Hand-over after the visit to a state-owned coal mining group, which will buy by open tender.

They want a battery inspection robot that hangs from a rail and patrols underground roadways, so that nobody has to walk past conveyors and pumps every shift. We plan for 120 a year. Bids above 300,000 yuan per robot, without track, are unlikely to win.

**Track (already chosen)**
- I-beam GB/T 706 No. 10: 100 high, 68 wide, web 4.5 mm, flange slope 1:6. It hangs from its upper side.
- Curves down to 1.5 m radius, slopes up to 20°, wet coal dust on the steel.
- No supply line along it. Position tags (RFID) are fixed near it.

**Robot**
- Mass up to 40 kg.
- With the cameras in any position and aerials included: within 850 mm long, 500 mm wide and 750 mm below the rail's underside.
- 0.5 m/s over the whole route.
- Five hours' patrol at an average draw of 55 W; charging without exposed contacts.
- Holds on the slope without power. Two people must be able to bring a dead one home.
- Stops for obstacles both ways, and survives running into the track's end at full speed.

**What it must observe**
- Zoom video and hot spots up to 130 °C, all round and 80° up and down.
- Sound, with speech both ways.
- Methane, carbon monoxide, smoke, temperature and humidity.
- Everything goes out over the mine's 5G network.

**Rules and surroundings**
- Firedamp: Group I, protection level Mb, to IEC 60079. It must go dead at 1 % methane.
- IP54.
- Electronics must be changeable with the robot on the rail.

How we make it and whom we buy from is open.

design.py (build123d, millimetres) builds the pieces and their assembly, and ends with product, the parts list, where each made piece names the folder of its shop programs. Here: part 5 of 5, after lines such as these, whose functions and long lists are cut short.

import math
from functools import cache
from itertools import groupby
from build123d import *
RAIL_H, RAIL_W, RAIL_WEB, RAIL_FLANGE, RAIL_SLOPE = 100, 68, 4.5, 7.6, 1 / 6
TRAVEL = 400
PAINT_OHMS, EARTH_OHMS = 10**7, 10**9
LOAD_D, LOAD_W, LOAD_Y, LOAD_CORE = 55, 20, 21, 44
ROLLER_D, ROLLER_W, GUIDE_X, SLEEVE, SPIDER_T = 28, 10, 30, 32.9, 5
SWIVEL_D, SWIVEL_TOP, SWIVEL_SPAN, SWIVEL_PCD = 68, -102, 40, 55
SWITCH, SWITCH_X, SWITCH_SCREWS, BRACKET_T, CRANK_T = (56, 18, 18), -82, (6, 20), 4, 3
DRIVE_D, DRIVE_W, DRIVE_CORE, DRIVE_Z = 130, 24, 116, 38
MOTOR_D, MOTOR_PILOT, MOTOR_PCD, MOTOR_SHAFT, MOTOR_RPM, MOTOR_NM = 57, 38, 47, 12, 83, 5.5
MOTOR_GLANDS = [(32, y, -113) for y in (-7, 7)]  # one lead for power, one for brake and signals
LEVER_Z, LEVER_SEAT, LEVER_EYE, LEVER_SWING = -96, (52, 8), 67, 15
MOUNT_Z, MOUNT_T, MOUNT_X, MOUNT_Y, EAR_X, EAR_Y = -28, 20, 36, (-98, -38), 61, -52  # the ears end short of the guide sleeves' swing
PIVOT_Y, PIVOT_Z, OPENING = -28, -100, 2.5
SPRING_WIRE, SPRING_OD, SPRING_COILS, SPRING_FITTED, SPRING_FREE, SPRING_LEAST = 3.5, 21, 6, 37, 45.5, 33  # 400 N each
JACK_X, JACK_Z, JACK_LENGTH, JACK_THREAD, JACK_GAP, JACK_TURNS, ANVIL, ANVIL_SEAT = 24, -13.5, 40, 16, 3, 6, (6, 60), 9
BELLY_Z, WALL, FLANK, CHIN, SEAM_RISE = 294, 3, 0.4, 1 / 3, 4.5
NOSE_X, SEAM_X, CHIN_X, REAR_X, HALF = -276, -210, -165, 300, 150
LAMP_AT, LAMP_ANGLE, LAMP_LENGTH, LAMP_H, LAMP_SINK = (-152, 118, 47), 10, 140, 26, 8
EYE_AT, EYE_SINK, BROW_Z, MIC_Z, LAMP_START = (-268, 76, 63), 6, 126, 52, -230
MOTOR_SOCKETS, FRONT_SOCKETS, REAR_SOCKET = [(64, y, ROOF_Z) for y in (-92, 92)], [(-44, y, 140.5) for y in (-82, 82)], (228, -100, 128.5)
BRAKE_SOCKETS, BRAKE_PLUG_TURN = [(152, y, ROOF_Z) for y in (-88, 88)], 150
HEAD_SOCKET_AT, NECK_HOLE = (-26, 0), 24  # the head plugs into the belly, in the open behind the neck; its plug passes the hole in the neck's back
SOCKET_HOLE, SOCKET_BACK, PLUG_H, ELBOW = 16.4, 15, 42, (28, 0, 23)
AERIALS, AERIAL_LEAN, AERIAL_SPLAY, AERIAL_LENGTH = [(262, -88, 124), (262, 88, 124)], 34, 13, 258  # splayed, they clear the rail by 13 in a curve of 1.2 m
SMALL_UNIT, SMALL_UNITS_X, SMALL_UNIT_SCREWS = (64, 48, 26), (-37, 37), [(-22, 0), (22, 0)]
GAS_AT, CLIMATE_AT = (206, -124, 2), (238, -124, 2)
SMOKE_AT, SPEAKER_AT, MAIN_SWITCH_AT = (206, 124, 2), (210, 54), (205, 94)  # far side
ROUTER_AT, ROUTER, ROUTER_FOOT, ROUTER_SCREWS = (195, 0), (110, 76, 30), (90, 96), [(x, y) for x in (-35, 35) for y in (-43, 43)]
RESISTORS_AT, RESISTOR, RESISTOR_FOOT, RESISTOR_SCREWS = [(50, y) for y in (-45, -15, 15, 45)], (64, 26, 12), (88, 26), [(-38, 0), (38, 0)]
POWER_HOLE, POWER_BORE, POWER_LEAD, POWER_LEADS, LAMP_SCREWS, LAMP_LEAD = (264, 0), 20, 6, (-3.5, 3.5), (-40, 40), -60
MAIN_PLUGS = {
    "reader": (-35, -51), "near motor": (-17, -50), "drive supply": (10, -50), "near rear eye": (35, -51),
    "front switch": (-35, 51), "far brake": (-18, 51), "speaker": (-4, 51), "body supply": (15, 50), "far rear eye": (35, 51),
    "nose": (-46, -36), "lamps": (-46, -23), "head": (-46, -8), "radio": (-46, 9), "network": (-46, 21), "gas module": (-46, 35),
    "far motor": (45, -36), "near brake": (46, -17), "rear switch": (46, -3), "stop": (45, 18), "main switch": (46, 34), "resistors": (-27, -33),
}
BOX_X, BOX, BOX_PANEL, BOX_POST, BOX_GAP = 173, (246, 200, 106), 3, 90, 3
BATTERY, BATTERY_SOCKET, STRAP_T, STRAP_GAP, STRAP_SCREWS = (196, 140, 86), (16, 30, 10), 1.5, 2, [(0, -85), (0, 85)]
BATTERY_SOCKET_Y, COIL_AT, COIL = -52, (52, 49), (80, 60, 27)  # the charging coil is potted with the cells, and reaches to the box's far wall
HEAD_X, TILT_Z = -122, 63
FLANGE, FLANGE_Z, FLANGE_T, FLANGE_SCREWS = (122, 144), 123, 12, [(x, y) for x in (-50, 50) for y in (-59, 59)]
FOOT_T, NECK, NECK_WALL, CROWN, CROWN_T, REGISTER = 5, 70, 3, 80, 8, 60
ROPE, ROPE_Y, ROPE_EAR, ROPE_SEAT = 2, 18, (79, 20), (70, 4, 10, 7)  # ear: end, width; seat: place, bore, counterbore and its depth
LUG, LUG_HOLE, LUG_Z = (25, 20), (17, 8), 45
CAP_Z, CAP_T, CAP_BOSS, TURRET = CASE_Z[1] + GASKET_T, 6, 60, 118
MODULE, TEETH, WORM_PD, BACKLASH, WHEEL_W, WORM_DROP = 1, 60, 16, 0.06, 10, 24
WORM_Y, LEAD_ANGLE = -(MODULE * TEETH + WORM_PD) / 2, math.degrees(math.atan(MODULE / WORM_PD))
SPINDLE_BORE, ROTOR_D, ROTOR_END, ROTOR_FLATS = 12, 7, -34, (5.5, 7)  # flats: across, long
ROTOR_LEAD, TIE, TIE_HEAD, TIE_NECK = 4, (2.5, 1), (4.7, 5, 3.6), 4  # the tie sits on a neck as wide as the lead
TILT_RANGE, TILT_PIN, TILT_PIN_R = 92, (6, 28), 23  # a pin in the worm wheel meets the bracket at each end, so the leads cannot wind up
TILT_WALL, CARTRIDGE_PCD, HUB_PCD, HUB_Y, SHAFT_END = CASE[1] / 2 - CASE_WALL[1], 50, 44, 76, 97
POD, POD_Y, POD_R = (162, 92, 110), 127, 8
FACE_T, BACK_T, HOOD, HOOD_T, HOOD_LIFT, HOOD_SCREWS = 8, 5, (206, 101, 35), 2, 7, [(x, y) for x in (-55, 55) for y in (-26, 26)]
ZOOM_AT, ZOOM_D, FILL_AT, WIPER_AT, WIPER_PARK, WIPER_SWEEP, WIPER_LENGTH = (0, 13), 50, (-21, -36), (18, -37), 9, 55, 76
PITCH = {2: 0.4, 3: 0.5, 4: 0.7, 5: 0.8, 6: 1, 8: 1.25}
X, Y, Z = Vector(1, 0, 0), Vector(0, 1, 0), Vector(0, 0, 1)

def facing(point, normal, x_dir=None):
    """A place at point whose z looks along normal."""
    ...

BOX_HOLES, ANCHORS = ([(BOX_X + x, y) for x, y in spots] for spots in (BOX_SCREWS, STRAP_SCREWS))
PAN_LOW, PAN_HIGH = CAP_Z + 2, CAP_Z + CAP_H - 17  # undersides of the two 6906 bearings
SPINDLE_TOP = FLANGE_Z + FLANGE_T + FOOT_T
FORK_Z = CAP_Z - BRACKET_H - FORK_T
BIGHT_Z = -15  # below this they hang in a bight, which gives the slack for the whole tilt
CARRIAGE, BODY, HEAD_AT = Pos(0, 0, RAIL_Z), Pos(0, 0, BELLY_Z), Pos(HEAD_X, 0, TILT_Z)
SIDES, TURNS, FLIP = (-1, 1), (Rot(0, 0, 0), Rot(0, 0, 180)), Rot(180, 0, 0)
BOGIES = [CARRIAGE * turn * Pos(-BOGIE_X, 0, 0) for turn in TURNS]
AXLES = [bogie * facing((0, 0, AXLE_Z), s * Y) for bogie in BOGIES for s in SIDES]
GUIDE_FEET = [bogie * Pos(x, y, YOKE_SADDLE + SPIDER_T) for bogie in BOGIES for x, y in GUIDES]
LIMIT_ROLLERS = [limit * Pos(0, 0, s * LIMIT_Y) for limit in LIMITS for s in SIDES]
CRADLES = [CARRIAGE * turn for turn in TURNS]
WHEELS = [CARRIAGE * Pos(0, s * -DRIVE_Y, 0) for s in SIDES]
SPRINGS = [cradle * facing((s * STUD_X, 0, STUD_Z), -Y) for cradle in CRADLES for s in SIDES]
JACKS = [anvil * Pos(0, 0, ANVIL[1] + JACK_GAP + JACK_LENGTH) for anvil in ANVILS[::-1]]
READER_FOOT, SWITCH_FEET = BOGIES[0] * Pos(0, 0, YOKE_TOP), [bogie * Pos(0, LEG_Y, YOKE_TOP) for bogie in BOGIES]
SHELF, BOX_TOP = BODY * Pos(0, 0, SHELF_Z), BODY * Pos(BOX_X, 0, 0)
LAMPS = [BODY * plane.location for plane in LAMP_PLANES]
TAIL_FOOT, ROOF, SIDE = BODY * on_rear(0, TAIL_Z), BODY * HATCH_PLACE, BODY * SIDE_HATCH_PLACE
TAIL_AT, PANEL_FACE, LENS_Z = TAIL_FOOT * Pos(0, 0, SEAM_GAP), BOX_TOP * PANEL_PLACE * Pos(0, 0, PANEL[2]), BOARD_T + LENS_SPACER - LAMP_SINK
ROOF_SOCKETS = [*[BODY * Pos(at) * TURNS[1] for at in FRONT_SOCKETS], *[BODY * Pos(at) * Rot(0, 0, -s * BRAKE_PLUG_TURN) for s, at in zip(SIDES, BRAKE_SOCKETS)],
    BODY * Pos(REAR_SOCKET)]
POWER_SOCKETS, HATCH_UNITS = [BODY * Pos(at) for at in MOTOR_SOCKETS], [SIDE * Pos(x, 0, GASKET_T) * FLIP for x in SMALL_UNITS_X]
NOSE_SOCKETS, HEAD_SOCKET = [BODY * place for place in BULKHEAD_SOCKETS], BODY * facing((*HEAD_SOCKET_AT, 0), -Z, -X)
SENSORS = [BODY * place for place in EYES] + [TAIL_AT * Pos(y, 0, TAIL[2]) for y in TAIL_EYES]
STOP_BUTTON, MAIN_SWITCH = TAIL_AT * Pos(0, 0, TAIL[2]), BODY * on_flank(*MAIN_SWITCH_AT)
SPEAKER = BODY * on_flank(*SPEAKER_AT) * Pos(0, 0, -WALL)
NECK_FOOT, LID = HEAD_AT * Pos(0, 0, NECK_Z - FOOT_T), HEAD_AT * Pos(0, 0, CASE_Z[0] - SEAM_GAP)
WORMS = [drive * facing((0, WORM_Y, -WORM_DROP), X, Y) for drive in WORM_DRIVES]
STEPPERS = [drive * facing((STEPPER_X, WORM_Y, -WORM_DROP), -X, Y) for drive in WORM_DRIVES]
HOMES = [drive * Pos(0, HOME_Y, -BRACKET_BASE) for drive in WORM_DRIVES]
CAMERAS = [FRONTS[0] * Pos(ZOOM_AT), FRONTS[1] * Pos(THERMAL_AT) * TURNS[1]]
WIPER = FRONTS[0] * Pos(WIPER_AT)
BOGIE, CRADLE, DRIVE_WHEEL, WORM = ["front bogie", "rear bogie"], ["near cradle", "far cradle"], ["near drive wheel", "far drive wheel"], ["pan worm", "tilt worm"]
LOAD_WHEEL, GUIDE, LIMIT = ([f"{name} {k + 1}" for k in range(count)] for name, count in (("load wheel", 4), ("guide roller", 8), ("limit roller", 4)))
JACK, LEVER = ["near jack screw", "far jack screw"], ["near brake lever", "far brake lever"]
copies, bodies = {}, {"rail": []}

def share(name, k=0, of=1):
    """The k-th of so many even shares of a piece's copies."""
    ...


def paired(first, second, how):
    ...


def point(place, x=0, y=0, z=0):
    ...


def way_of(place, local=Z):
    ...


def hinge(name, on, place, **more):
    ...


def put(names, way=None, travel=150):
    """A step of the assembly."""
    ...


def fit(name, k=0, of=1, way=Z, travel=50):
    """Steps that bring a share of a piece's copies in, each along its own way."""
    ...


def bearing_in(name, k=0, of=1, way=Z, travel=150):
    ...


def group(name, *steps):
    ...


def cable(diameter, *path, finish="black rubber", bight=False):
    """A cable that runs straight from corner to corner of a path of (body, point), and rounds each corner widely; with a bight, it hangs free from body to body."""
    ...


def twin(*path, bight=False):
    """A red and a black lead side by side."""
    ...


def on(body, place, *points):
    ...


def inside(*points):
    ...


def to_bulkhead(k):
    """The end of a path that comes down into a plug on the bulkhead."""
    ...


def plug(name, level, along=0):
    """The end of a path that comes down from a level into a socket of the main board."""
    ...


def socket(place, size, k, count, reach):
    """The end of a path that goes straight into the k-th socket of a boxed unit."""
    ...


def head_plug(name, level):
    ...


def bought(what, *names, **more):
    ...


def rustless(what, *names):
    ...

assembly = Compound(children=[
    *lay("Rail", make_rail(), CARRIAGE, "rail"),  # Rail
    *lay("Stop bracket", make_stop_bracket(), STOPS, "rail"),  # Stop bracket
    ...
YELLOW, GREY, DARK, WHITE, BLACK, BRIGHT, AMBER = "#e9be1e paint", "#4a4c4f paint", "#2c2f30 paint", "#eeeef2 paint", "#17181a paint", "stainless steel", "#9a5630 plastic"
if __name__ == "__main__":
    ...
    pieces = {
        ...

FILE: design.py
        **bought("Hall home switch 24 x 8 x 12, 3.3 V, open collector", "Home sensor", material="PBT-GF30", finish="black plastic", grams=4),
        **bought("MAGNET 4x2", "Home magnet"),
        **bought("ISO4762 M3x6", "Camera tray screw"), **bought("ISO4762 M3x10", "Home sensor screw"), **bought("ISO4762 M4x8", "Unit screw"),
        **bought("ISO4762 M4x10", "Bracket screw"), **bought("ISO4762 M4x12", "Reader bracket screw", "Tray screw", "Pan bracket screw"),
        **rustless("ISO4762 M4x16", "Cap screw", "Spindle screw"), **bought("ISO4762 M5x12", "Roller plate screw"),
        **bought("ISO4762 M5x35", "Motor screw"),
        **rustless("ISO4762 M6x12", "Wheel screw"), **bought("ISO4762 M6x14", "Crown screw"), **rustless("ISO4762 M6x16", "Flange screw"),
        **bought("ISO4762 M6x25", "Post screw"),
        **bought("ISO4762 M8x20", "Deck screw"), **bought("ISO4762 M8x35", "Stop bolt"), **bought("ISO4762 M8x60", "Guide bolt"),
        **bought("ISO4762 M8x110", "Limit bolt"),
        **rustless("ISO10642 M2x12", "Wiper motor screw"), **bought("ISO10642 M4x12", "Neck screw", "Tilt bracket screw", "Cartridge screw"),
        **rustless("ISO10642 M4x16", "Face screw", "Hub screw"),
        **bought("ISO10642 M5x16", "Cheek screw"), **bought("ISO10642 M6x20", "Swivel screw", "Tower screw"),
        **bought("ISO7380 M3x6", "Board screw", "Camera screw"), **bought("ISO7380 M3x8", "Slip ring screw", "Keeper screw", "Stepper screw", "Fork screw"),
        **rustless("ISO7380 M3x10", "Chin screw", "Plate screw"), **rustless("ISO7380 M4x6", "Hood screw"), **rustless("ISO7380 M4x8", "Hatch unit screw"),
        **rustless("ISO7380 M4x10", "Fairing screw", "Drive cover screw", "Sensor screw", "Reader screw", "Nose screw"),
        **rustless("ISO7380 M4x12", "Back screw", "Hatch screw", "Tongue screw", "Tail screw"), **rustless("ISO7380 M4x16", "Lid screw"),
        **rustless("ISO7380 M4x20", "Cover screw"), **rustless("ISO7380 M6x12", "Box screw"), **bought("ISO7380 M8x16", "Pillar foot screw"),
        **rustless("TAPPING 2.2x16", "Lamp screw"), **bought("NYLON M2.5", "Lamp washer"),
        **bought("nylon spacer 4 x 2.4 x 4.5", "Lens spacer", material="PA6", finish="white plastic", grams=0.1),
        **bought("ISO4026 M3x4", "Worm set screw"), **bought("ISO4026 M3x6", "Wiper set screw"), **bought("ISO4026 M4x6", "Axle set screw"),
        **bought("ISO4026 M4x8", "Hub set screw"),
        **bought("ISO4026 M6x40", "Jack screw"), **bought("ISO2338 6x60", "Jack pin"), **bought("ROD M8x210", "Spring stud"),
        **rustless("ISO7089 M6", "Box washer"), **bought("ISO7089 M10", "Pivot washer"), **bought("NYLON M4", "Hatch washer", "Hatch unit washer", "Tongue washer", "Tail washer"),
        **bought("ISO2338 2.5x20", "Wiper stop pin"), **bought("ISO2338 3x10", "Bracket dowel", "Fork dowel"), **bought("ISO2338 6x28", "Tilt stop pin"),
        **bought("ISO7040 M8", "Stop nut", "Guide nut", "Limit nut", "Spring nut", "Pivot nut", "Buffer nut"), **bought("ISO10511 M3", "Chin nut", "Plate nut"),
        **bought("ISO4032 M8", "Stud nut"), **bought("ISO10511 M4", "Tail nut", "Hub nut", "Hood nut"),
        **bought("INSERT M4x8", "Front tray insert", "Front cover insert", "Rear cover insert", "Strap insert", "Neck insert"),
        **bought("INSERT M3x5", "Lid insert", "Face insert"),
    }

    def bogie_steps(k):
        wheels = [step for n in (2 * k, 2 * k + 1) for step in (
            group(f"load wheel {n + 1}", put(f"Load wheel-{n + 1}"), {"put": [f"Load tyre-{n + 1}"], "in_place": "poured"}, bearing_in("Load bearing", 2 * n, 8, -Z),
                bearing_in("Load bearing", 2 * n + 1, 8)),
            put(f"@load wheel {n + 1}", Z), *fit("Stub axle", n, 4, travel=70), *fit("Axle set screw", n, 4),
            {"put": [f"Axle circlip-{n + 1}"], "path": [way_of(AXLES[n], -4 * Z), [0, 0, 80]]})]
        return [
            group(f"swivel {k + 1}", put(f"Swivel housing-{k + 1}"), bearing_in("Swivel bearing", 2 * k, 4, -Z), fit("Swivel spacer", k, 2, travel=80),
                bearing_in("Swivel bearing", 2 * k + 1, 4), fit("Swivel jacket", k, 2, travel=100)),
            group(f"collar {k + 1}", put(f"Swivel collar-{k + 1}"), fit("Swivel seal", k, 2)),
            group(f"sensor {k + 1}", put(f"Switch bracket-{k + 1}"), fit("Travel switch", k, 2), fit("Sensor screw", k, 2)),
            # A socket holds the king pin's head from above while its nut is tightened, before the rollers go in
            group(BOGIE[k], put(f"Yoke-{k + 1}"), fit("Roller plate", k, 2, travel=130), fit("Roller plate screw", k, 2, travel=130),
                fit("King pin", k, 2, travel=260), put(f"@collar {k + 1}", -Z), put(f"@swivel {k + 1}", -Z), fit("Swivel nut", k, 2),
                fit("Earth brush", k, 2), put(share("Limit sleeve", k, 2) + share("Limit collar", k, 2), Z),
                [put([f"Limit roller inner-{n}", f"Limit roller outer-{n}"], Z) for n in (2 * k + 1, 2 * k + 2)], fit("Limit bolt", k, 2, travel=140),
                fit("Limit nut", k, 2), fit("Bogie fairing", k, 2, -X, 80), fit("Fairing screw", k, 2),
                fit("Guide sleeve", k, 2, travel=120), bearing_in("Guide roller", k, 2), fit("Guide bolt", k, 2, travel=130), fit("Guide nut", k, 2), wheels,
                put(f"@sensor {k + 1}", Z), fit("Bracket screw", k, 2), [] if k else [put("@reader", Z), *fit("Reader bracket screw")])]

    def cradle_steps(k):
        return [
            group(f"spindle {k + 1}", put(f"Wheel shaft-{k + 1}"), bearing_in("Wheel bearing", 2 * k, 4), fit("Wheel housing", k, 2, travel=80),
                fit("Wheel spacer", k, 2), bearing_in("Wheel bearing", 2 * k + 1, 4), fit("Wheel key", k, 2, X)),
            group(f"drive wheel {k + 1}", put(f"Drive wheel-{k + 1}"), {"put": [f"Drive tyre-{k + 1}"], "in_place": "poured"}),
            group(CRADLE[k], put(f"Motor mount-{k + 1}"), fit("Jack pin", k, 2), put([f"{name}-{k + 1}" for name in ("Travel motor", "Travel motor shaft", "Brake lever")], -Z),
                put(f"@spindle {k + 1}", Z), fit("Motor screw", k, 2, travel=90),
                  put(f"@drive wheel {k + 1}", Z), fit("Wheel washer", k, 2), fit("Wheel screw", k, 2), fit("Left cheek", k, 2, -X), fit("Right cheek", k, 2, X),
                  fit("Cheek screw", k, 2), fit("Pivot bush", k, 2))]

    def worm_steps(k):
        return group(f"worm drive {k + 1}", put(f"Worm bracket-{k + 1}"), [] if k else fit("Fork dowel"), bearing_in("Worm bearing", k, 2, -Z), fit("Keeper washer", k, 2),
            fit("Keeper screw", k, 2), fit("Worm", k, 2, travel=90),
                     fit("Worm circlip", k, 2, -Z), put([f"Stepper-{k + 1}", f"Stepper shaft-{k + 1}"], way_of(STEPPERS[k], -Z)),
                     fit("Stepper screw", k, 2, travel=80), fit("Worm set screw", k, 2),
                     fit("Home sensor", k, 2, -Z), fit("Home sensor screw", k, 2))

    def pod_steps(k):
        face, window, module = (("Zoom face-1", "Glass window-1", "Zoom camera-1"), ("Thermal face-1", "Germanium window-1", "Thermal camera-1"))[k]
        extras = [put(["Aiming laser-1", "Light sensor-1"], X)] if k else [
            put("Fill lamp-1", X), *fit("Wiper stop pin"), put(["Wiper motor-1", "Wiper motor shaft-1"], X), *fit("Wiper motor screw"), put("Wiper blade-1", -X),
            put("Wiper arm-1", -X), *fit("Wiper set screw")]
        return [
            group(f"cartridge {k + 1}", put(f"Tilt cartridge-{k + 1}"), fit("Tilt seal", k, 2), bearing_in("Tilt bearing", k, 2, -Z)),
            group(f"pod {k + 1}", put(f"Pod-{k + 1}"), fit("Pod plate", k, 2), fit("Pod hub", k, 2, -Z), fit("Hub screw", k, 2), fit("Hood standoff", k, 2),
                [{"put": [copy], "path": [way_of(copies[name][copy], 20 * Z), [200, 0, 0]]} for name in ("Hub washer", "Hub nut", "Hood nut") for copy in share(name, k, 2)],
                fit("Pod post", k, 2), fit("Hood", k, 2), fit("Hood screw", k, 2)),
            group(f"optics {k + 1}", put(face), fit("Face insert", k, 2), put(window, -X), extras, put(f"Camera tray-{k + 1}", X),
                fit("Camera tray screw", k, 2, travel=100), put(module, X), fit("Camera screw", k, 2))]

    order = [
        group("reader", put("Reader bracket-1"), fit("RFID reader"), fit("Reader screw")),
        *bogie_steps(0), *bogie_steps(1), *cradle_steps(0), *cradle_steps(1),
        group("carriage", put("Deck-1"), fit("Tether washer"), fit("Tether eye"), fit("Tower"), fit("Tower screw"), fit("Spring stud", travel=220),
              fit("Stud nut", travel=100), put("@near cradle", -Y), put("@far cradle", Y),
              put(share("Pivot washer", 0, 2), -Y), put(share("Pivot washer", 1, 2), Y), fit("Pivot screw"),
              [{"put": [copy], "path": [way_of(place, 24 * Z), [0, -place.position.Y, 0], [0, 0, 220]]} for copy, place in copies["Pivot nut"].items()],
              fit("Clamp spring", travel=70), fit("Spring guide", travel=70), fit("Spring nut"), fit("Jack screw", travel=150),
              fit("Left drive cover", way=-Y, travel=100), fit("Right drive cover", way=-Y, travel=100), fit("Drive cover screw", travel=100),
              put("@front bogie", -X), put("@rear bogie", X), fit("Swivel screw")),
        worm_steps(0), worm_steps(1), *pod_steps(0), *pod_steps(1),
        *[group(f"worm wheel {k + 1}", put(f"Worm wheel-{k + 1}"), fit("Home magnet", k, 2), fit("Tilt stop pin") if k else []) for k in range(2)],
        # The rotor's lead is threaded through spindle and sleeve before it gets its plug
        group("pan unit", put("Head cap-1"), bearing_in("Pan bearing", 0, 2, -Z), fit("Pan spacer", travel=80), bearing_in("Pan bearing", 1, 2), fit("Pan seal"),
              fit("Turret", travel=80), fit("Pan flange"), fit("Pan spindle", travel=130), fit("Spindle screw"),
              fit("Pan washer", way=-Z), fit("Worm wheel key", 0, 2, X, 90), put("@worm wheel 1", -Z), fit("Pan nut"), put("@worm drive 1", -Y),
              fit("Bracket dowel", 0, 2, -Z, 60), fit("Pan bracket screw"),
              put(["Slip ring-1", "Slip ring rotor-1"], Z), fit("Slip ring screw"),
              fit("Rotor sleeve", way=-Z, travel=110), fit("Rotor fork", way=-Z), fit("Fork screw"), {"put": ["Lead tie-1"], "in_place": "tied"}),
        group("tilt shaft", put("Tilt shaft-1"), fit("Tilt shim", travel=90), fit("Tilt wave spring", travel=90), fit("Worm wheel key", 1, 2, X)),
        group("lid", put("Head lid-1"), fit("Lid insert"), fit("Lid gasket"), fit("Board standoff"), fit("Head board"), fit("Board screw", 1, 2)),
        group("neck", put("Neck foot-1"), fit("Neck tube"), fit("Neck crown"), fit("Neck lug", way=X)),
        group("neck cover", put("Neck cover-1"), fit("Neck insert")),
        group("hanger", put("@neck"), put("@neck cover", -X), fit("Neck screw")),
        # The lid goes on last, when all leads are plugged into its board
        group("head", put("Head case-1"), fit("Case jacket", travel=150), put("@worm drive 2", -Z), fit("Bracket dowel", 1, 2), fit("Tilt bracket screw"),
              {"put": ["@worm wheel 2"], "path": [[-16, 0, 0], [0, 0, -120]]}, put("@tilt shaft", -Y, 220),
              put("@cartridge 1", -Y), put("@cartridge 2", Y), fit("Cartridge screw"), fit("Hub key", way=X, travel=80), put("Case gasket-1", Z),
              put("@pan unit", Z), fit("Cap screw", travel=80), put("@pod 1", -Y), put("@pod 2", Y), fit("Hub set screw", travel=120),
              fit("Pod gasket"), put("@optics 1", -X), put("@optics 2", -X), fit("Face screw"), fit("Pod back"), fit("Back screw"), put("@lid", -Z), fit("Lid screw"),
              put("@hanger", Z), fit("Flange screw", travel=120)),
        group("front tray", put("Front tray-1"), fit("Front tray insert"), put("Chin strip-1", Z), fit("Neck seal"), fit("Tray seal", way=X),
              fit("Head socket"), fit("Head socket nut")),
        group("rear tray", put("Rear tray-1"), fit("Gas probe"), fit("Climate probe"), fit("Smoke probe"), fit("Probe nut"), fit("Battery lead seal"), fit("Tray limiter")),
        group("strap", put("Battery strap-1"), fit("Strap pad", travel=100)),
        group("battery box", put("Battery box-1"), fit("Strap insert", travel=120), fit("Box panel"), fit("Warning plate"), fit("Rating plate"), fit("Plate screw"),
              [{"put": [copy], "path": [way_of(place, 6.2 * Z), [0, 0, 120]]} for copy, place in copies["Plate nut"].items()], fit("Battery", travel=120),
              put("@strap", Z), fit("Strap screw", travel=120), fit("Box breather", way=-Z), fit("Box seal")),
        group("side hatch", put("Side hatch-1"), fit("Network switch"), fit("Gas and smoke module"), fit("Hatch unit washer"), fit("Hatch unit screw")),
        *[group(f"{hand} lamp", put(f"{hand.capitalize()} lamp pod-1"), fit("Lamp lead seal", k, 2), fit("Lamp board", k, 2), fit("Lens seal", k, 2),
            fit("Lens spacer", k, 2), fit("Lamp lens", k, 2), fit("Lamp washer", k, 2), fit("Lamp screw", k, 2)) for k, hand in enumerate(("left", "right"))],
        group("front cover", put("Front cover-1"), fit("Nose socket", travel=60), fit("Nose socket nut", travel=200), fit("Cover seal", way=X),
              fit("Tongue strip", way=-Z, travel=140), fit("Front cover insert", travel=140), fit("Cover post", 0, 2, travel=140),
              put(share("Roof socket")[:2], Z), put(share("Roof socket nut")[:2], -Z),
              put("Nose tab-1", Y, 40), put("Nose tab-2", -Y, 40), put("@left lamp", -Y), put("@right lamp", Y)),
        group("tail", put("Tail-1"), fit("Vent filter"), fit("Obstacle sensor", 3, 5), fit("Obstacle sensor", 4, 5),
            put(["Stop button body-1", "Stop button head-1"], way_of(TAIL_AT)),
              fit("Obstacle sensor nut", 3, 5, travel=70), fit("Obstacle sensor nut", 4, 5, travel=70), fit("Switch nut", 0, 2, travel=70), fit("Tail seal", way=-Z)),
        group("rear cover", put("Rear cover-1"), fit("Rear cover insert", travel=140), fit("Hatch frame", way=-Z, travel=140),
              put(share("Roof socket")[2:] + share("Motor socket"), Z), put(share("Roof socket nut")[2:] + share("Motor socket nut"), -Z),
              fit("Aerial"), fit("Aerial nut", travel=140), fit("Main switch"),
              [{"put": [copy], "path": [way_of(SIDE, -way * Z), [0, 0, -140]]} for copy, way in (("Side hatch frame-1", 8), ("Switch nut-2", 20), ("Speaker-1", 8))],
              fit("Tail post"), fit("Tail nut", travel=320), fit("Cover post", 1, 2, travel=140), fit("End post", travel=140)),
        group("nose", put("Nose-1"), put("Microphone-1", X, 260), put([f"Obstacle sensor-{k}" for k in (1, 2, 3)], -X),
            put([f"Obstacle sensor nut-{k}" for k in (1, 2, 3)], X),
              fit("Chin plate", way=-Z), fit("Chin screw", 0, 3), fit("Chin screw", 1, 3),
              [{"put": [copy], "path": [way_of(place, 14 * Z), [80, 0, 0]]} for copy, place in copies["Chin nut"].items()]),
        # Head, nose and carriage plug in from outside; the leads of covers and tail are plugged into the main board through the hatches, which are shut last.
        # On the rail, the head comes off by its plug, four flange screws and its rope's hook, board and 5G terminal through the roof hatch, switch and gas module with the side hatch
        group("robot", put("Chassis-1"), fit("Grommet"), fit("Pillar"), fit("Pillar foot screw"), put("@front tray", -Z),
              fit("Tray screw"), {"put": ["@rear tray"], "path": [[1.2, 0, -1.2], [0, 0, -150]]}, fit("Box post", way=-Z), fit("Post screw"), fit("Lanyard anchor"),
              put("@head", -Z), fit("Crown screw"), fit("Head lead seal", travel=30), fit("Head plug"),
              fit("5G terminal", travel=150), fit("Braking resistor", travel=150), fit("Unit screw"), fit("Main board post"), fit("Main board", travel=100),
              fit("Board screw", 0, 2), fit("Seam seal", travel=200), put("@front cover", Z, 200), {"put": ["@rear cover"], "path": [[1.2, 0, 1.2], [0, 0, 200]]},
              fit("Tongue washer"), fit("Tongue screw"), put(share("Cover screw")[:4], -Z, 50), put(share("Cover screw")[4:], -Z, 120),
              fit("Pillar seal"), fit("Nose plug", travel=60), put("@nose", -X, 260),
              fit("Nose washer"), fit("Nose screw"), fit("Chin screw", 2, 3), put("@tail", way_of(TAIL_AT)), fit("Tail washer"), fit("Tail screw"),
              put("@battery box", -Z), fit("Box limiter"), fit("Box washer"), fit("Box screw"),
              fit("Hatch gasket"), fit("Hatch"), fit("Side hatch gasket"), put("@side hatch", way_of(SIDE)), fit("Hatch washer"), fit("Hatch screw"),
              put("@carriage", Z), fit("Deck screw", travel=300), fit("Rear switch plug"),
              [{"put": [copy], "path": [[0, 0, 12], [0, 2 * place.position.Y, 0]]} for copy, place in (copies["Carriage plug"] | copies["Motor plug"]).items()]),
        put("Rail-1"), put("@robot", X, 1000), *fit("Stop bracket", way=-Y), *fit("Buffer"), *fit("Buffer nut"), *fit("Striker", way=-Y), *fit("Stop bolt"),
        *fit("Stop nut"),
    ]

    # The robot is intrinsically safe, for firedamp (IEC 60079-11, Ex ib I). The cells, 12.8 V 24 Ah, are potted with their fuse, limiters and inductive charger,
    # whose 6.2 A never leave the potting. Seven outputs of 12 V do, each held to its current by two limiters in series. No output has more than 30 uF on it,
    # every coil has clamp diodes, and every lead and plug bears its output's limit.
    #   1 to 4, 3 A each: the two windings of each travel motor, whose drivers and encoder are in its potted end. Of these 144 W, the rated 169 N at 565 mm/s
    #     take 120; the peak of 270 N is had up to 0.3 m/s. Above 13.2 V a chopper on each line, which needs no controller, ties in its braking resistor:
    #     85 W in all, against 69 W down 25 degrees at full speed. For the heat, long descents are run at 0.3 m/s.
    #   5, 2 A: the stop loop. Both contacts of the stop button, in series, feed the relays of two stages. The four motor lines, the two spring brakes and the
    #     head's motors each pass a contact of both stages, so no brake can be open while its motor is dead. The brakes also have a transistor of their own: the
    #     controller lifts them once the motors hold, and drops them to park or on a fault. It tries the stages singly at every start, and after a stop keeps
    #     them out until it is reset from the control room.
    #   6, 2 A: the head, 1.5 A through the slip ring, on two pins of its plug for each pole. Cameras, fill lamp, laser and Hall home sensors stay on in a stop;
    #     the two stepper drivers of 1 A a phase and the wiper bridge, which holds the wiper to 0.25 A against its pins, have a switched line of their own.
    #     Each camera has its own network line to the switch.
    #   7, 2 A: the body, 1.5 A: 5G terminal, network switch, gas module and its three probes, RFID reader (RS-485), five obstacle sensors (CAN), two lamp bars,
    #     the speaker's amplifier, and 3.3 V for the controller, its transceivers and the microphone. Also the two travel switches: each goes to the
    #     controller and to a limit input of the drivers, and bars only the way toward its own end, so the robot can always back off.
    #   Enable, Ex ia: all seven are off unless this line is closed through the main switch and a transistor that the gas module's alarm contact holds on. At 1 %
    #     methane, or at the controller's word, the robot goes dead and brakes, and stays so until the main switch is turned off and on again.
    router = lambda k, reach: socket(SHELF * Pos(ROUTER_AT), ROUTER, k, 6, reach)
    lan, gas = (lambda k, unit=unit: socket(unit, SMALL_UNIT, k, 4, 30) for unit in HATCH_UNITS)
    under_roof = lambda at, level: inside((*at[:2], at[2] - SOCKET_BACK), (*at[:2], level))
    from_head = lambda x, y, level: inside((HEAD_SOCKET_AT[0] + x, y, SOCKET_BACK), (HEAD_SOCKET_AT[0] + x, y, level))
    to_elbow = lambda place, reach: on("frame", place, (reach, *ELBOW[1:]), ELBOW)
    from_motor = lambda k, gland, reach: on(CRADLE[k], WHEELS[k] * Pos(0, 0, MOUNT_Z), gland, (reach, *gland[1:]))
    from_switch = lambda k, *points: on(BOGIE[k], SWITCH_FEET[k] * Pos(SWITCH_X + 18, 0, SWITCH[2] / 2), (0, SWITCH[1] / 2, 0), *points)
    pack_x, pack_z = BOX_X + BATTERY[0] / 2 - BATTERY_SOCKET[0], WALL - BOX[2] + BATTERY[2] + POWER_LEAD / 2
    in_pod = lambda *points: on("tilt", HEAD_AT, *points)

    def through_shaft(side, x, z, window, top, *rest):
        """From a pod along the tilt shaft's bore, down out of its window into a bight, and up again to a top on the way to the head board."""
        return [*in_pod((x, side * (SHAFT_END + 2.5), z), (x, window, z), (x, window, BIGHT_Z)), *on("pan", HEAD_AT, (*top[:2], BIGHT_Z), top, *rest)]

    cables = [
        # The rope that catches the head has 6 of slack
        cable(ROPE, *on("frame", NECK_FOOT, (ROPE_SEAT[0], ROPE_Y, ROPE_SEAT[3] - FLANGE_T - 2), (ROPE_SEAT[0], ROPE_Y, 16),
            (NECK / 2 + LUG_HOLE[0], ROPE_Y, LUG_Z - 7), (NECK / 2 + LUG_HOLE[0], ROPE_Y, LUG_Z + CROWN_T + 1.5)), finish=BRIGHT),
        # Unscrewed, the battery box hangs 120 lower on two wire lanyards with snap hooks; its leads lie in a loop that is longer than that
        *[cable(1.5, *inside((x + 3, y, -10), (x - 62, y, -10), (x - 62, y, -81.5), (x + 3, y, -81.5)), finish=BRIGHT) for x, y in ANCHORS],
        *[cable(POWER_LEAD, *inside((pack_x, BATTERY_SOCKET_Y - y, pack_z), (140 - y, BATTERY_SOCKET_Y - y, pack_z + 8), (140 - y, y, pack_z + 8), (POWER_HOLE[0], y, pack_z),
            (POWER_HOLE[0], y, 106)), *plug(name, 106), finish="#6fb0e0 rubber") for y, name in zip(POWER_LEADS, ("drive supply", "body supply"))],
        *[cable(5, *from_motor(k, MOTOR_GLANDS[k], 48), *inside((114, s * 71, 191)), *to_elbow(POWER_SOCKETS[k], 50)) for k, s in enumerate(SIDES)],
        *[cable(4, *from_motor(k, MOTOR_GLANDS[1 - k], 80), *to_elbow(ROOF_SOCKETS[2 + k], 44)) for k in range(2)],
        cable(5, *on(BOGIE[0], BOGIES[0], (-18, -66, 109), (11, -66, 109), (11, -66, -98)), *to_elbow(ROOF_SOCKETS[0], 70)),
        cable(5, *from_switch(0, (0, 33, 0)), *on(BOGIE[0], BOGIES[0], (11, 66, 90), (11, 66, -98)), *to_elbow(ROOF_SOCKETS[1], 70)),
        cable(8, *from_switch(1, (0, 41, 0), (0, 41, -101)), *on("frame", ROOF_SOCKETS[4], (0, 0, PLUG_H + 8), (0, 0, PLUG_H))),
        *[cable(5, *under_roof(at, 100), *inside((120, at[1], 100)), *plug(f"{side} motor", 100)) for at, side in zip(MOTOR_SOCKETS, ("near", "far"))],
        *[cable(4, *under_roof(at, 109), *plug(f"{side} brake", 111)) for at, side in zip(BRAKE_SOCKETS, ("near", "far"))],
        *[lead for k, (x, y) in enumerate(RESISTORS_AT) for lead in twin(*on("frame", SHELF * Pos(x, y + 8, RESISTOR[2] / 2), (RESISTOR[0] / 2, 0, 0), (54, 0, 0)),
            *inside((112, y / 5 - 30, 88)), *plug("resistors", 88, 4 * k - 6))],
        *[cable(4, *under_roof(at, 106), *inside((20, MAIN_PLUGS[name][1], 106)), *plug(name, 106)) for at, name in zip(FRONT_SOCKETS, ("reader", "front switch"))],
        cable(4, *under_roof(REAR_SOCKET, 96), *plug("rear switch", 96)),
        cable(3, *on("frame", STOP_BUTTON, (0, 0, -34), (0, 0, -66)), *plug("stop", 96), finish="yellow rubber"),
        *[cable(3, *on("frame", place, (0, 0, -22), (0, 0, -66)), *plug(f"{side} rear eye", 94)) for place, side in zip(SENSORS[3:], ("near", "far"))],
        # The nose's sensors and microphone share one plug on the bulkhead, and the lamps the other
        *[cable(3, *inside((EYE_AT[0] + 28, s * EYE_AT[1], EYE_AT[2]), (-226, s * EYE_AT[1], EYE_AT[2]), (-226, s * 36, EYE_AT[2]), (-226, s * 24, 114)), *to_bulkhead(0))
            for s in SIDES],
        cable(3, *inside((NOSE_X + 28, 0, BROW_Z), (-228, 0, BROW_Z)), *to_bulkhead(0)),
        cable(3, *inside((NOSE_X + WALL + 4.5, 0, MIC_Z), (-234, 0, MIC_Z), (-234, -8, 110)), *to_bulkhead(0)),
        *[cable(3, *on("frame", place, (LAMP_LEAD, 0, -LAMP_SINK), (LAMP_LEAD, 0, -34)), *inside((-228, s * 46, 47), (-220, s * 14, 47), (-220, s * 14, 114)),
            *to_bulkhead(1)) for s, place in zip(SIDES, LAMPS)],
        *[cable(4, *on("frame", place, (0, 0, -SOCKET_BACK), (0, 0, -64)), *inside((-40, MAIN_PLUGS[name][1], level)), *plug(name, level))
            for place, name, level in zip(NOSE_SOCKETS, ("nose", "lamps"), (92, 100))],
        *twin(*on("frame", SPEAKER, (0, 0, -16), (0, 0, -50)), *inside((SPEAKER_AT[0], 76, 88)), *plug("speaker", 88)),
        cable(3, *on("frame", MAIN_SWITCH, (0, 0, -20), (0, 0, -44)), *plug("main switch", MAIN_SWITCH_AT[1])),

        *[cable(3, *inside((x, y, z - 11), (x, y, 62), (215, y * 0.8, 62)), *router(k, 14), finish="#b87333 plastic") for (x, y, z), k in zip(AERIALS, (5, 4))],
        cable(4, *router(0, 14)[::-1], *inside((120, 4, 62), (120, 4, 92)), *plug("radio", 92)),
        # The leads of the side hatch's two units have 150 of slack, by which it is drawn out to unplug them
        *[cable(3, *inside((x, y, z + 13), (x, y, level), (x - 10, -100, level), (across, -100, level), (across, 60, level)), *gas(k))
            for (x, y, z), k, across, level in ((GAS_AT, 1, 129, 34), (CLIMATE_AT, 2, 135, 38))],
        cable(3, *inside((*SMOKE_AT[:2], SMOKE_AT[2] + 13), (*SMOKE_AT[:2], 40), (196, 91, 69)), *gas(3)),
        cable(3, *gas(0)[::-1], *inside((130, 60, 92)), *plug("gas module", 92)),
        cable(4, *router(1, 16)[::-1], *inside((71, 44, 68)), *lan(2), finish="blue rubber"),
        cable(3, *lan(3)[::-1], *inside((110, 50, 92)), *plug("network", 92)),
        *[cable(3, *from_head(x, 2.2, 69), *lan(k), finish="blue rubber") for k, x in enumerate((-1.7, 1.7))],
        cable(4, *from_head(0, -2.1, 92), *plug("head", 92)),
        cable(6, *on("frame", HEAD_SOCKET, ELBOW), *inside((HEAD_X, 0, -ELBOW[2])), *on("frame", HEAD_AT, (0, 0, SPINDLE_TOP + 9))),
        cable(ROTOR_LEAD, *on("pan", HEAD_AT, (0, 0, SPINDLE_TOP + ROTOR_END), (0, 0, FORK_Z - ROTOR_LEAD / 2)), *head_plug("slip ring", FORK_Z - ROTOR_LEAD / 2)),
        cable(3, *on("pan", HEAD_AT, (42, WORM_Y, CAP_Z - WORM_DROP - 21), (42, WORM_Y, -26)), *head_plug("pan", -26)),
        cable(3, *on("pan", HEAD_AT, (-WORM_Y, TILT_WALL - WORM_DROP - 21, -42), (-WORM_Y, 4, -42), (-WORM_Y, 4, -19), (14, 12, -19)), *head_plug("tilt", -19)),
        cable(2, *on("pan", HOMES[0], (-12, 0, -6), (-22, 0, -6), (-22, 0, -70)), *head_plug("pan home", -9)),
        cable(2, *on("pan", HOMES[1], (-12, 0, -6), (-30, 0, -6), (-30, 53, -6), (36, 53, -6)), *head_plug("tilt home", -36)),
        cable(3, *in_pod((17, -POD_Y, 13), (50, -POD_Y, 13), (50, -POD_Y, -30), (0, -99, -30)), *through_shaft(-1, 0, 2, -19, (-22, -50, -2)),
            *head_plug("zoom camera", -2), finish="blue rubber", bight=True),
        cable(3, *in_pod((-7, POD_Y, 22), (50, POD_Y, 22), (50, POD_Y, -30), (0, 99, -30)), *through_shaft(1, 0, 2, -9, (-20, 22, -2)),
            *head_plug("thermal camera", -2), finish="blue rubber", bight=True),
        *twin(*in_pod((-25, -145, -37), (3, -145, -37), (3, -99, -37)), *through_shaft(-1, 3, 0, -22, (-16, -58, -7)), *head_plug("wiper", -7), bight=True),
        *twin(*in_pod((-69, -106, -36), (-3, -99, -36)), *through_shaft(-1, -3, 0, -22, (-18, -48, -7)), *head_plug("fill lamp", -7), bight=True),
        *twin(*in_pod((-59, POD_Y, -14), (3, POD_Y, -14), (3, 110, -28), (3, 99, -20)), *through_shaft(1, 3, 0, -6, (-16, 28, -7), (-44, 28, -7)),
            *head_plug("laser", -28), bight=True),
        cable(2, *in_pod((-75, POD_Y, -39), (-30, POD_Y, -39), (-3, 99, -39)), *through_shaft(1, -3, 0, -6, (-24, 16, -7), (-40, 21, -7)),
            *head_plug("light sensor", -28), bight=True),
    ]

    product = {
        "name": "Rail-hung mine inspection robot",
        "yearly": 120,
        "pieces": pieces,
        "bodies": bodies,
        # Screws in metal get medium threadlocker, which also seals their holes, and the pillars' foot screws a strong one; the jack screws and screws near
        # plastics have a nylon patch. The worms and the rotor sleeve are greased.
        "joins": [
            *paired("Load bearing outer", "Load wheel", "press"), *paired("Axle circlip", "Stub axle", "snap"),
            *paired("Load tyre", "Load wheel", "overmould"), *paired("Drive tyre", "Drive wheel", "overmould"),
            *paired("Swivel bearing outer", "Swivel housing", "press"), *paired("Wheel bearing outer", "Wheel housing", "press"),
            *paired("Wheel bearing inner", "Wheel shaft", "press"), *paired("Jack pin", "Motor mount", "press"),
            *[[f"Pivot bush-{k + 1}", f"{('Left', 'Right')[k % 2]} cheek-{k // 2 + 1}", "press"] for k in range(4)],
            *paired("Front tray insert", "Front tray", "press"), *paired("Front cover insert", "Front cover", "press"),
            *paired("Rear cover insert", "Rear cover", "press"),
            *paired("Strap insert", "Battery box", "press"), *paired("Neck insert", "Neck cover", "press"),
            *paired("Lid insert", "Head lid", "press"),
            *[[copy, face, "press"] for k, face in enumerate(("Zoom face-1", "Thermal face-1")) for copy in share("Face insert", k, 2)],
            # Jackets, turret, lamp pods, pod posts and pod plates are bonded with a conductive adhesive, which runs up to their paint and earths it
            *paired("Swivel jacket", "Swivel housing", "glue"), *paired("Turret", "Head cap", "glue"), *paired("Case jacket", "Head case", "glue"),
            *paired("Pod hub", "Pod", "glue"), *paired("Pod post", "Pod", "glue"),
            *paired("Swivel seal", "Swivel collar", "press"), *paired("Head lead seal", "Neck tube", "press"),
            *paired("Box seal", "Battery box", "glue"), *paired("Box breather", "Battery box", "press"),
            ["Lens seal-1", "Left lamp pod-1", "glue"], ["Lens seal-2", "Right lamp pod-1", "glue"], *paired("Left lamp pod", "Front cover", "glue"),
            *paired("Right lamp pod", "Front cover", "glue"),
            ["Lamp lead seal-1", "Left lamp pod-1", "glue"], ["Lamp lead seal-2", "Right lamp pod-1", "glue"],
            *paired("Battery lead seal", "Rear tray", "press"), *paired("Vent filter", "Tail", "press"), *paired("Strap pad", "Battery strap", "glue"),
            *paired("Seam seal", "Front tray", "glue"), *paired("Seam seal", "Rear tray", "glue"), *paired("Cover seal", "Front cover", "glue"),
            *paired("Tray seal", "Front tray", "glue"), *paired("Neck seal", "Front tray", "glue"),
            *paired("Pillar seal", "Pillar", "press"), *paired("Nose tab", "Front cover", "glue"), *paired("Chin strip", "Front tray", "glue"),
            *paired("Hatch frame", "Rear cover", "glue"), *paired("Side hatch frame", "Rear cover", "glue"), *paired("Tongue strip", "Front cover", "glue"),
            *paired("Tail seal", "Tail", "glue"), *paired("Pod plate", "Pod", "glue"), *paired("Microphone", "Nose", "glue"), *paired("Speaker", "Rear cover", "glue"),
            *paired("Neck tube", "Neck foot", "weld"), *paired("Neck tube", "Neck crown", "weld"), *paired("Neck lug", "Neck tube", "weld"),  # MIG fillets all round
            *paired("Pan bearing outer", "Head cap", "press"), *paired("Home magnet", "Worm wheel", "glue"),
            *paired("Pan seal", "Head cap", "press"), *paired("Tilt bearing outer", "Tilt cartridge", "press"), *paired("Tilt seal", "Tilt cartridge", "press"),
            *[[copy, seat, "press"] for k, seat in enumerate(("Head cap-1", "Head case-1")) for copy in share("Bracket dowel", k, 2)],
            ["Fork dowel-1", "Worm bracket-1", "press"], *paired("Rotor sleeve", "Rotor fork", "rests"), *paired("Lead tie", "Rotor fork", "tie"),
            *[[copy, "Worm wheel-2", "press"] for copy in share("Tilt stop pin")], *paired("Worm bearing inner", "Worm", "press"), *paired("Worm circlip", "Worm", "snap"),
            *paired("Glass window", "Zoom face", "glue"), *paired("Fill lamp", "Zoom face", "glue"), *paired("Germanium window", "Thermal face", "glue"),
            *paired("Wiper stop pin", "Zoom face", "press"),
            *paired("Aiming laser", "Thermal face", "glue"), *paired("Light sensor", "Thermal face", "glue"), *paired("Wiper blade", "Wiper arm", "glue"),
            *paired("Neck foot", "Pan flange", "glue"), *paired("Pan spindle", "Pan flange", "glue"), *paired("Tilt cartridge", "Head case", "glue"),
            *paired("Hood standoff", "Pod", "glue"), *paired("Pod hub", "Tilt shaft", "glue"), *paired("Wiper motor", "Zoom face", "glue"),
        ],
        "joints": [
            {"name": "travel", "type": "slide", "on": "rail", "moves": "frame", "at": point(CARRIAGE, 0, 0, RAIL_H / 2), "axis": [1, 0, 0],
                "range": [-TRAVEL, TRAVEL]},
            *[hinge(name, "frame", place * Pos(0, 0, SWIVEL_TOP), slack=True) for name, place in zip(BOGIE, BOGIES)],
            *[hinge(name, BOGIE[k // 2], AXLES[k] * Pos(0, 0, LOAD_Y)) for k, name in enumerate(LOAD_WHEEL)],
            *[hinge(name, BOGIE[k // 4], GUIDE_FEET[k] * Pos(0, 0, SLEEVE + ROLLER_W / 2)) for k, name in enumerate(GUIDE)],
            *[hinge(name, BOGIE[k // 2], LIMIT_ROLLERS[k]) for k, name in enumerate(LIMIT)],
            # In a curve of 1.5 m one cradle follows the web inward by 1.4 degrees; the range is that on a straight rail
            *[hinge(name, "frame", CRADLES[k] * facing((0, PIVOT_Y, PIVOT_Z), X), range=[0, OPENING]) for k, name in enumerate(CRADLE)],
            *[hinge(name, CRADLE[k], WHEELS[k] * Pos(0, 0, 16)) for k, name in enumerate(DRIVE_WHEEL)],
            *[hinge(name, CRADLE[k], JACKS[k] * FLIP, type="screw", pitch=PITCH[6], range=[0, 360 * JACK_TURNS], after=dict.fromkeys(CRADLE, 1.05))
                for k, name in enumerate(JACK)],
            *[hinge(name, CRADLE[k], WHEELS[k] * facing((0, 0, MOUNT_Z + LEVER_Z), s * Z), range=[0, LEVER_SWING], holds_by="hand") for k, (name, s) in enumerate(zip(LEVER, SIDES))],
            hinge("pan", "frame", HEAD_AT * Pos(0, 0, PAN_HIGH), range=[-180, 180]),  # on its slip ring it turns on without end
            hinge("tilt", "pan", HEAD_AT * facing((0, 0, 0), Y), range=[-TILT_RANGE, TILT_RANGE]),
            *[hinge(name, "pan", place) for name, place in zip(WORM, WORMS)],
            hinge("wiper", "tilt", WIPER, range=[0, WIPER_SWEEP]),
            {"name": "stop button", "type": "slide", "on": "frame", "moves": "stop button", "at": point(STOP_BUTTON), "axis": [-1, 0, 0], "range": [0, 4],
                "holds_by": ["Stop button body-1", "Stop button head-1"]},
        ],
        "stops": [
            {"joint": "travel", "at": TRAVEL, "between": ["Yoke-2", "Buffer-1"]}, {"joint": "travel", "at": -TRAVEL, "between": ["Yoke-1", "Buffer-3"]},
            *[{"joint": name, "at": 0, "between": [f"Drive tyre-{k + 1}", "Rail-1"]} for k, name in enumerate(CRADLE)],
            *[{"joint": name, "at": OPENING, "between": [f"Motor mount-{k + 1}", f"Spring guide-{2 * k + 1}"]} for k, name in enumerate(CRADLE)],
            *[{"joint": "wiper", "at": angle, "between": ["Wiper arm-1", pin]} for angle, pin in zip((0, WIPER_SWEEP), share("Wiper stop pin"))],
            *[{"joint": "tilt", "at": s * TILT_RANGE, "between": [pin, "Worm bracket-2"]} for s, pin in zip(SIDES, share("Tilt stop pin"))],
        ],
        "couples": [
            *[{"follows": name, "drive": "travel", "friction": True, "between": [f"Drive tyre-{k + 1}", "Rail-1"]} for k, name in enumerate(DRIVE_WHEEL)],
            *[{"follows": name, "drive": "travel", "friction": True, "between": [f"Load tyre-{k + 1}", "Rail-1"]} for k, name in enumerate(LOAD_WHEEL)],
            {"follows": "pan worm", "drive": "pan", "ratio": TEETH, "between": ["Worm-1", "Worm wheel-1"]},
            {"follows": "tilt worm", "drive": "tilt", "ratio": -TEETH, "between": ["Worm-2", "Worm wheel-2"]},
        ],
        "springs": [{"copy": f"Clamp spring-{k + 1}", "from": [CRADLE[k // 2], point(place, z=-EAR_Y)], "to": ["frame", point(place, z=SPRING_FITTED - EAR_Y)]}
            for k, place in enumerate(SPRINGS)],
        "drives": [
            {"joint": "travel", "by": ["Travel motor-1", "Travel motor shaft-1"], "rated": round(2 * MOTOR_NM / DRIVE_D * 2000), "peak": 270,
                "speed": round(MOTOR_RPM * math.pi * DRIVE_D / 60), "brake": True},
            {"joint": "pan", "by": ["Stepper-1", "Stepper shaft-1"], "rated": 1.7, "peak": 3.3, "speed": 40},  # half of 0.14 N m through 60:1 at 40%
            {"joint": "tilt", "by": ["Stepper-2", "Stepper shaft-2"], "rated": 1.7, "peak": 3.3, "speed": 30},
            {"joint": "wiper", "by": ["Wiper motor-1", "Wiper motor shaft-1"], "rated": 0.3, "peak": 0.45, "speed": 180},
        ],
        "tools": [{"on": "Zoom face-1", "at": point(CAMERAS[0], z=FACE_T), "payload_kg": 0}],  # it carries nothing but its cameras
        "cables": cables,
        "order": order,
        "show": [
            {"light": True, "seconds": 0.3}, {"move": {"travel": -340, "tilt": -25}, "seconds": 1.2}, {"move": {"pan": 90, "tilt": -60}, "seconds": 1.1},
            {"move": {"travel": 320, "pan": -100, "tilt": 10}, "seconds": 2}, {"move": {"tilt": 45, "wiper": WIPER_SWEEP}, "seconds": 0.7},
            {"move": {"travel": 0, "pan": 0, "tilt": 0, "wiper": 0}, "seconds": 1.2},
        ],
        "stands": False,
        "mounted": ["Rail-1"],
        "spec": {
            "grams": 30000 + 15800,
            "volts": 12, "watts": 55, "ip": 54, "run_hours": 5,
            "ex": "Ex ib I Mb, X: the conductive paint is earthed through the rail, and is made good only with the same paint",
            "surface_ohms": PAINT_OHMS, "earth_ohms": EARTH_OHMS,
            "loads": [{"on": copy, "newtons": 1300, "way": [0, 0, -1]} for copy in share("King pin")],  # the leading bogie's load when it meets the buffers at full speed
        },
    }
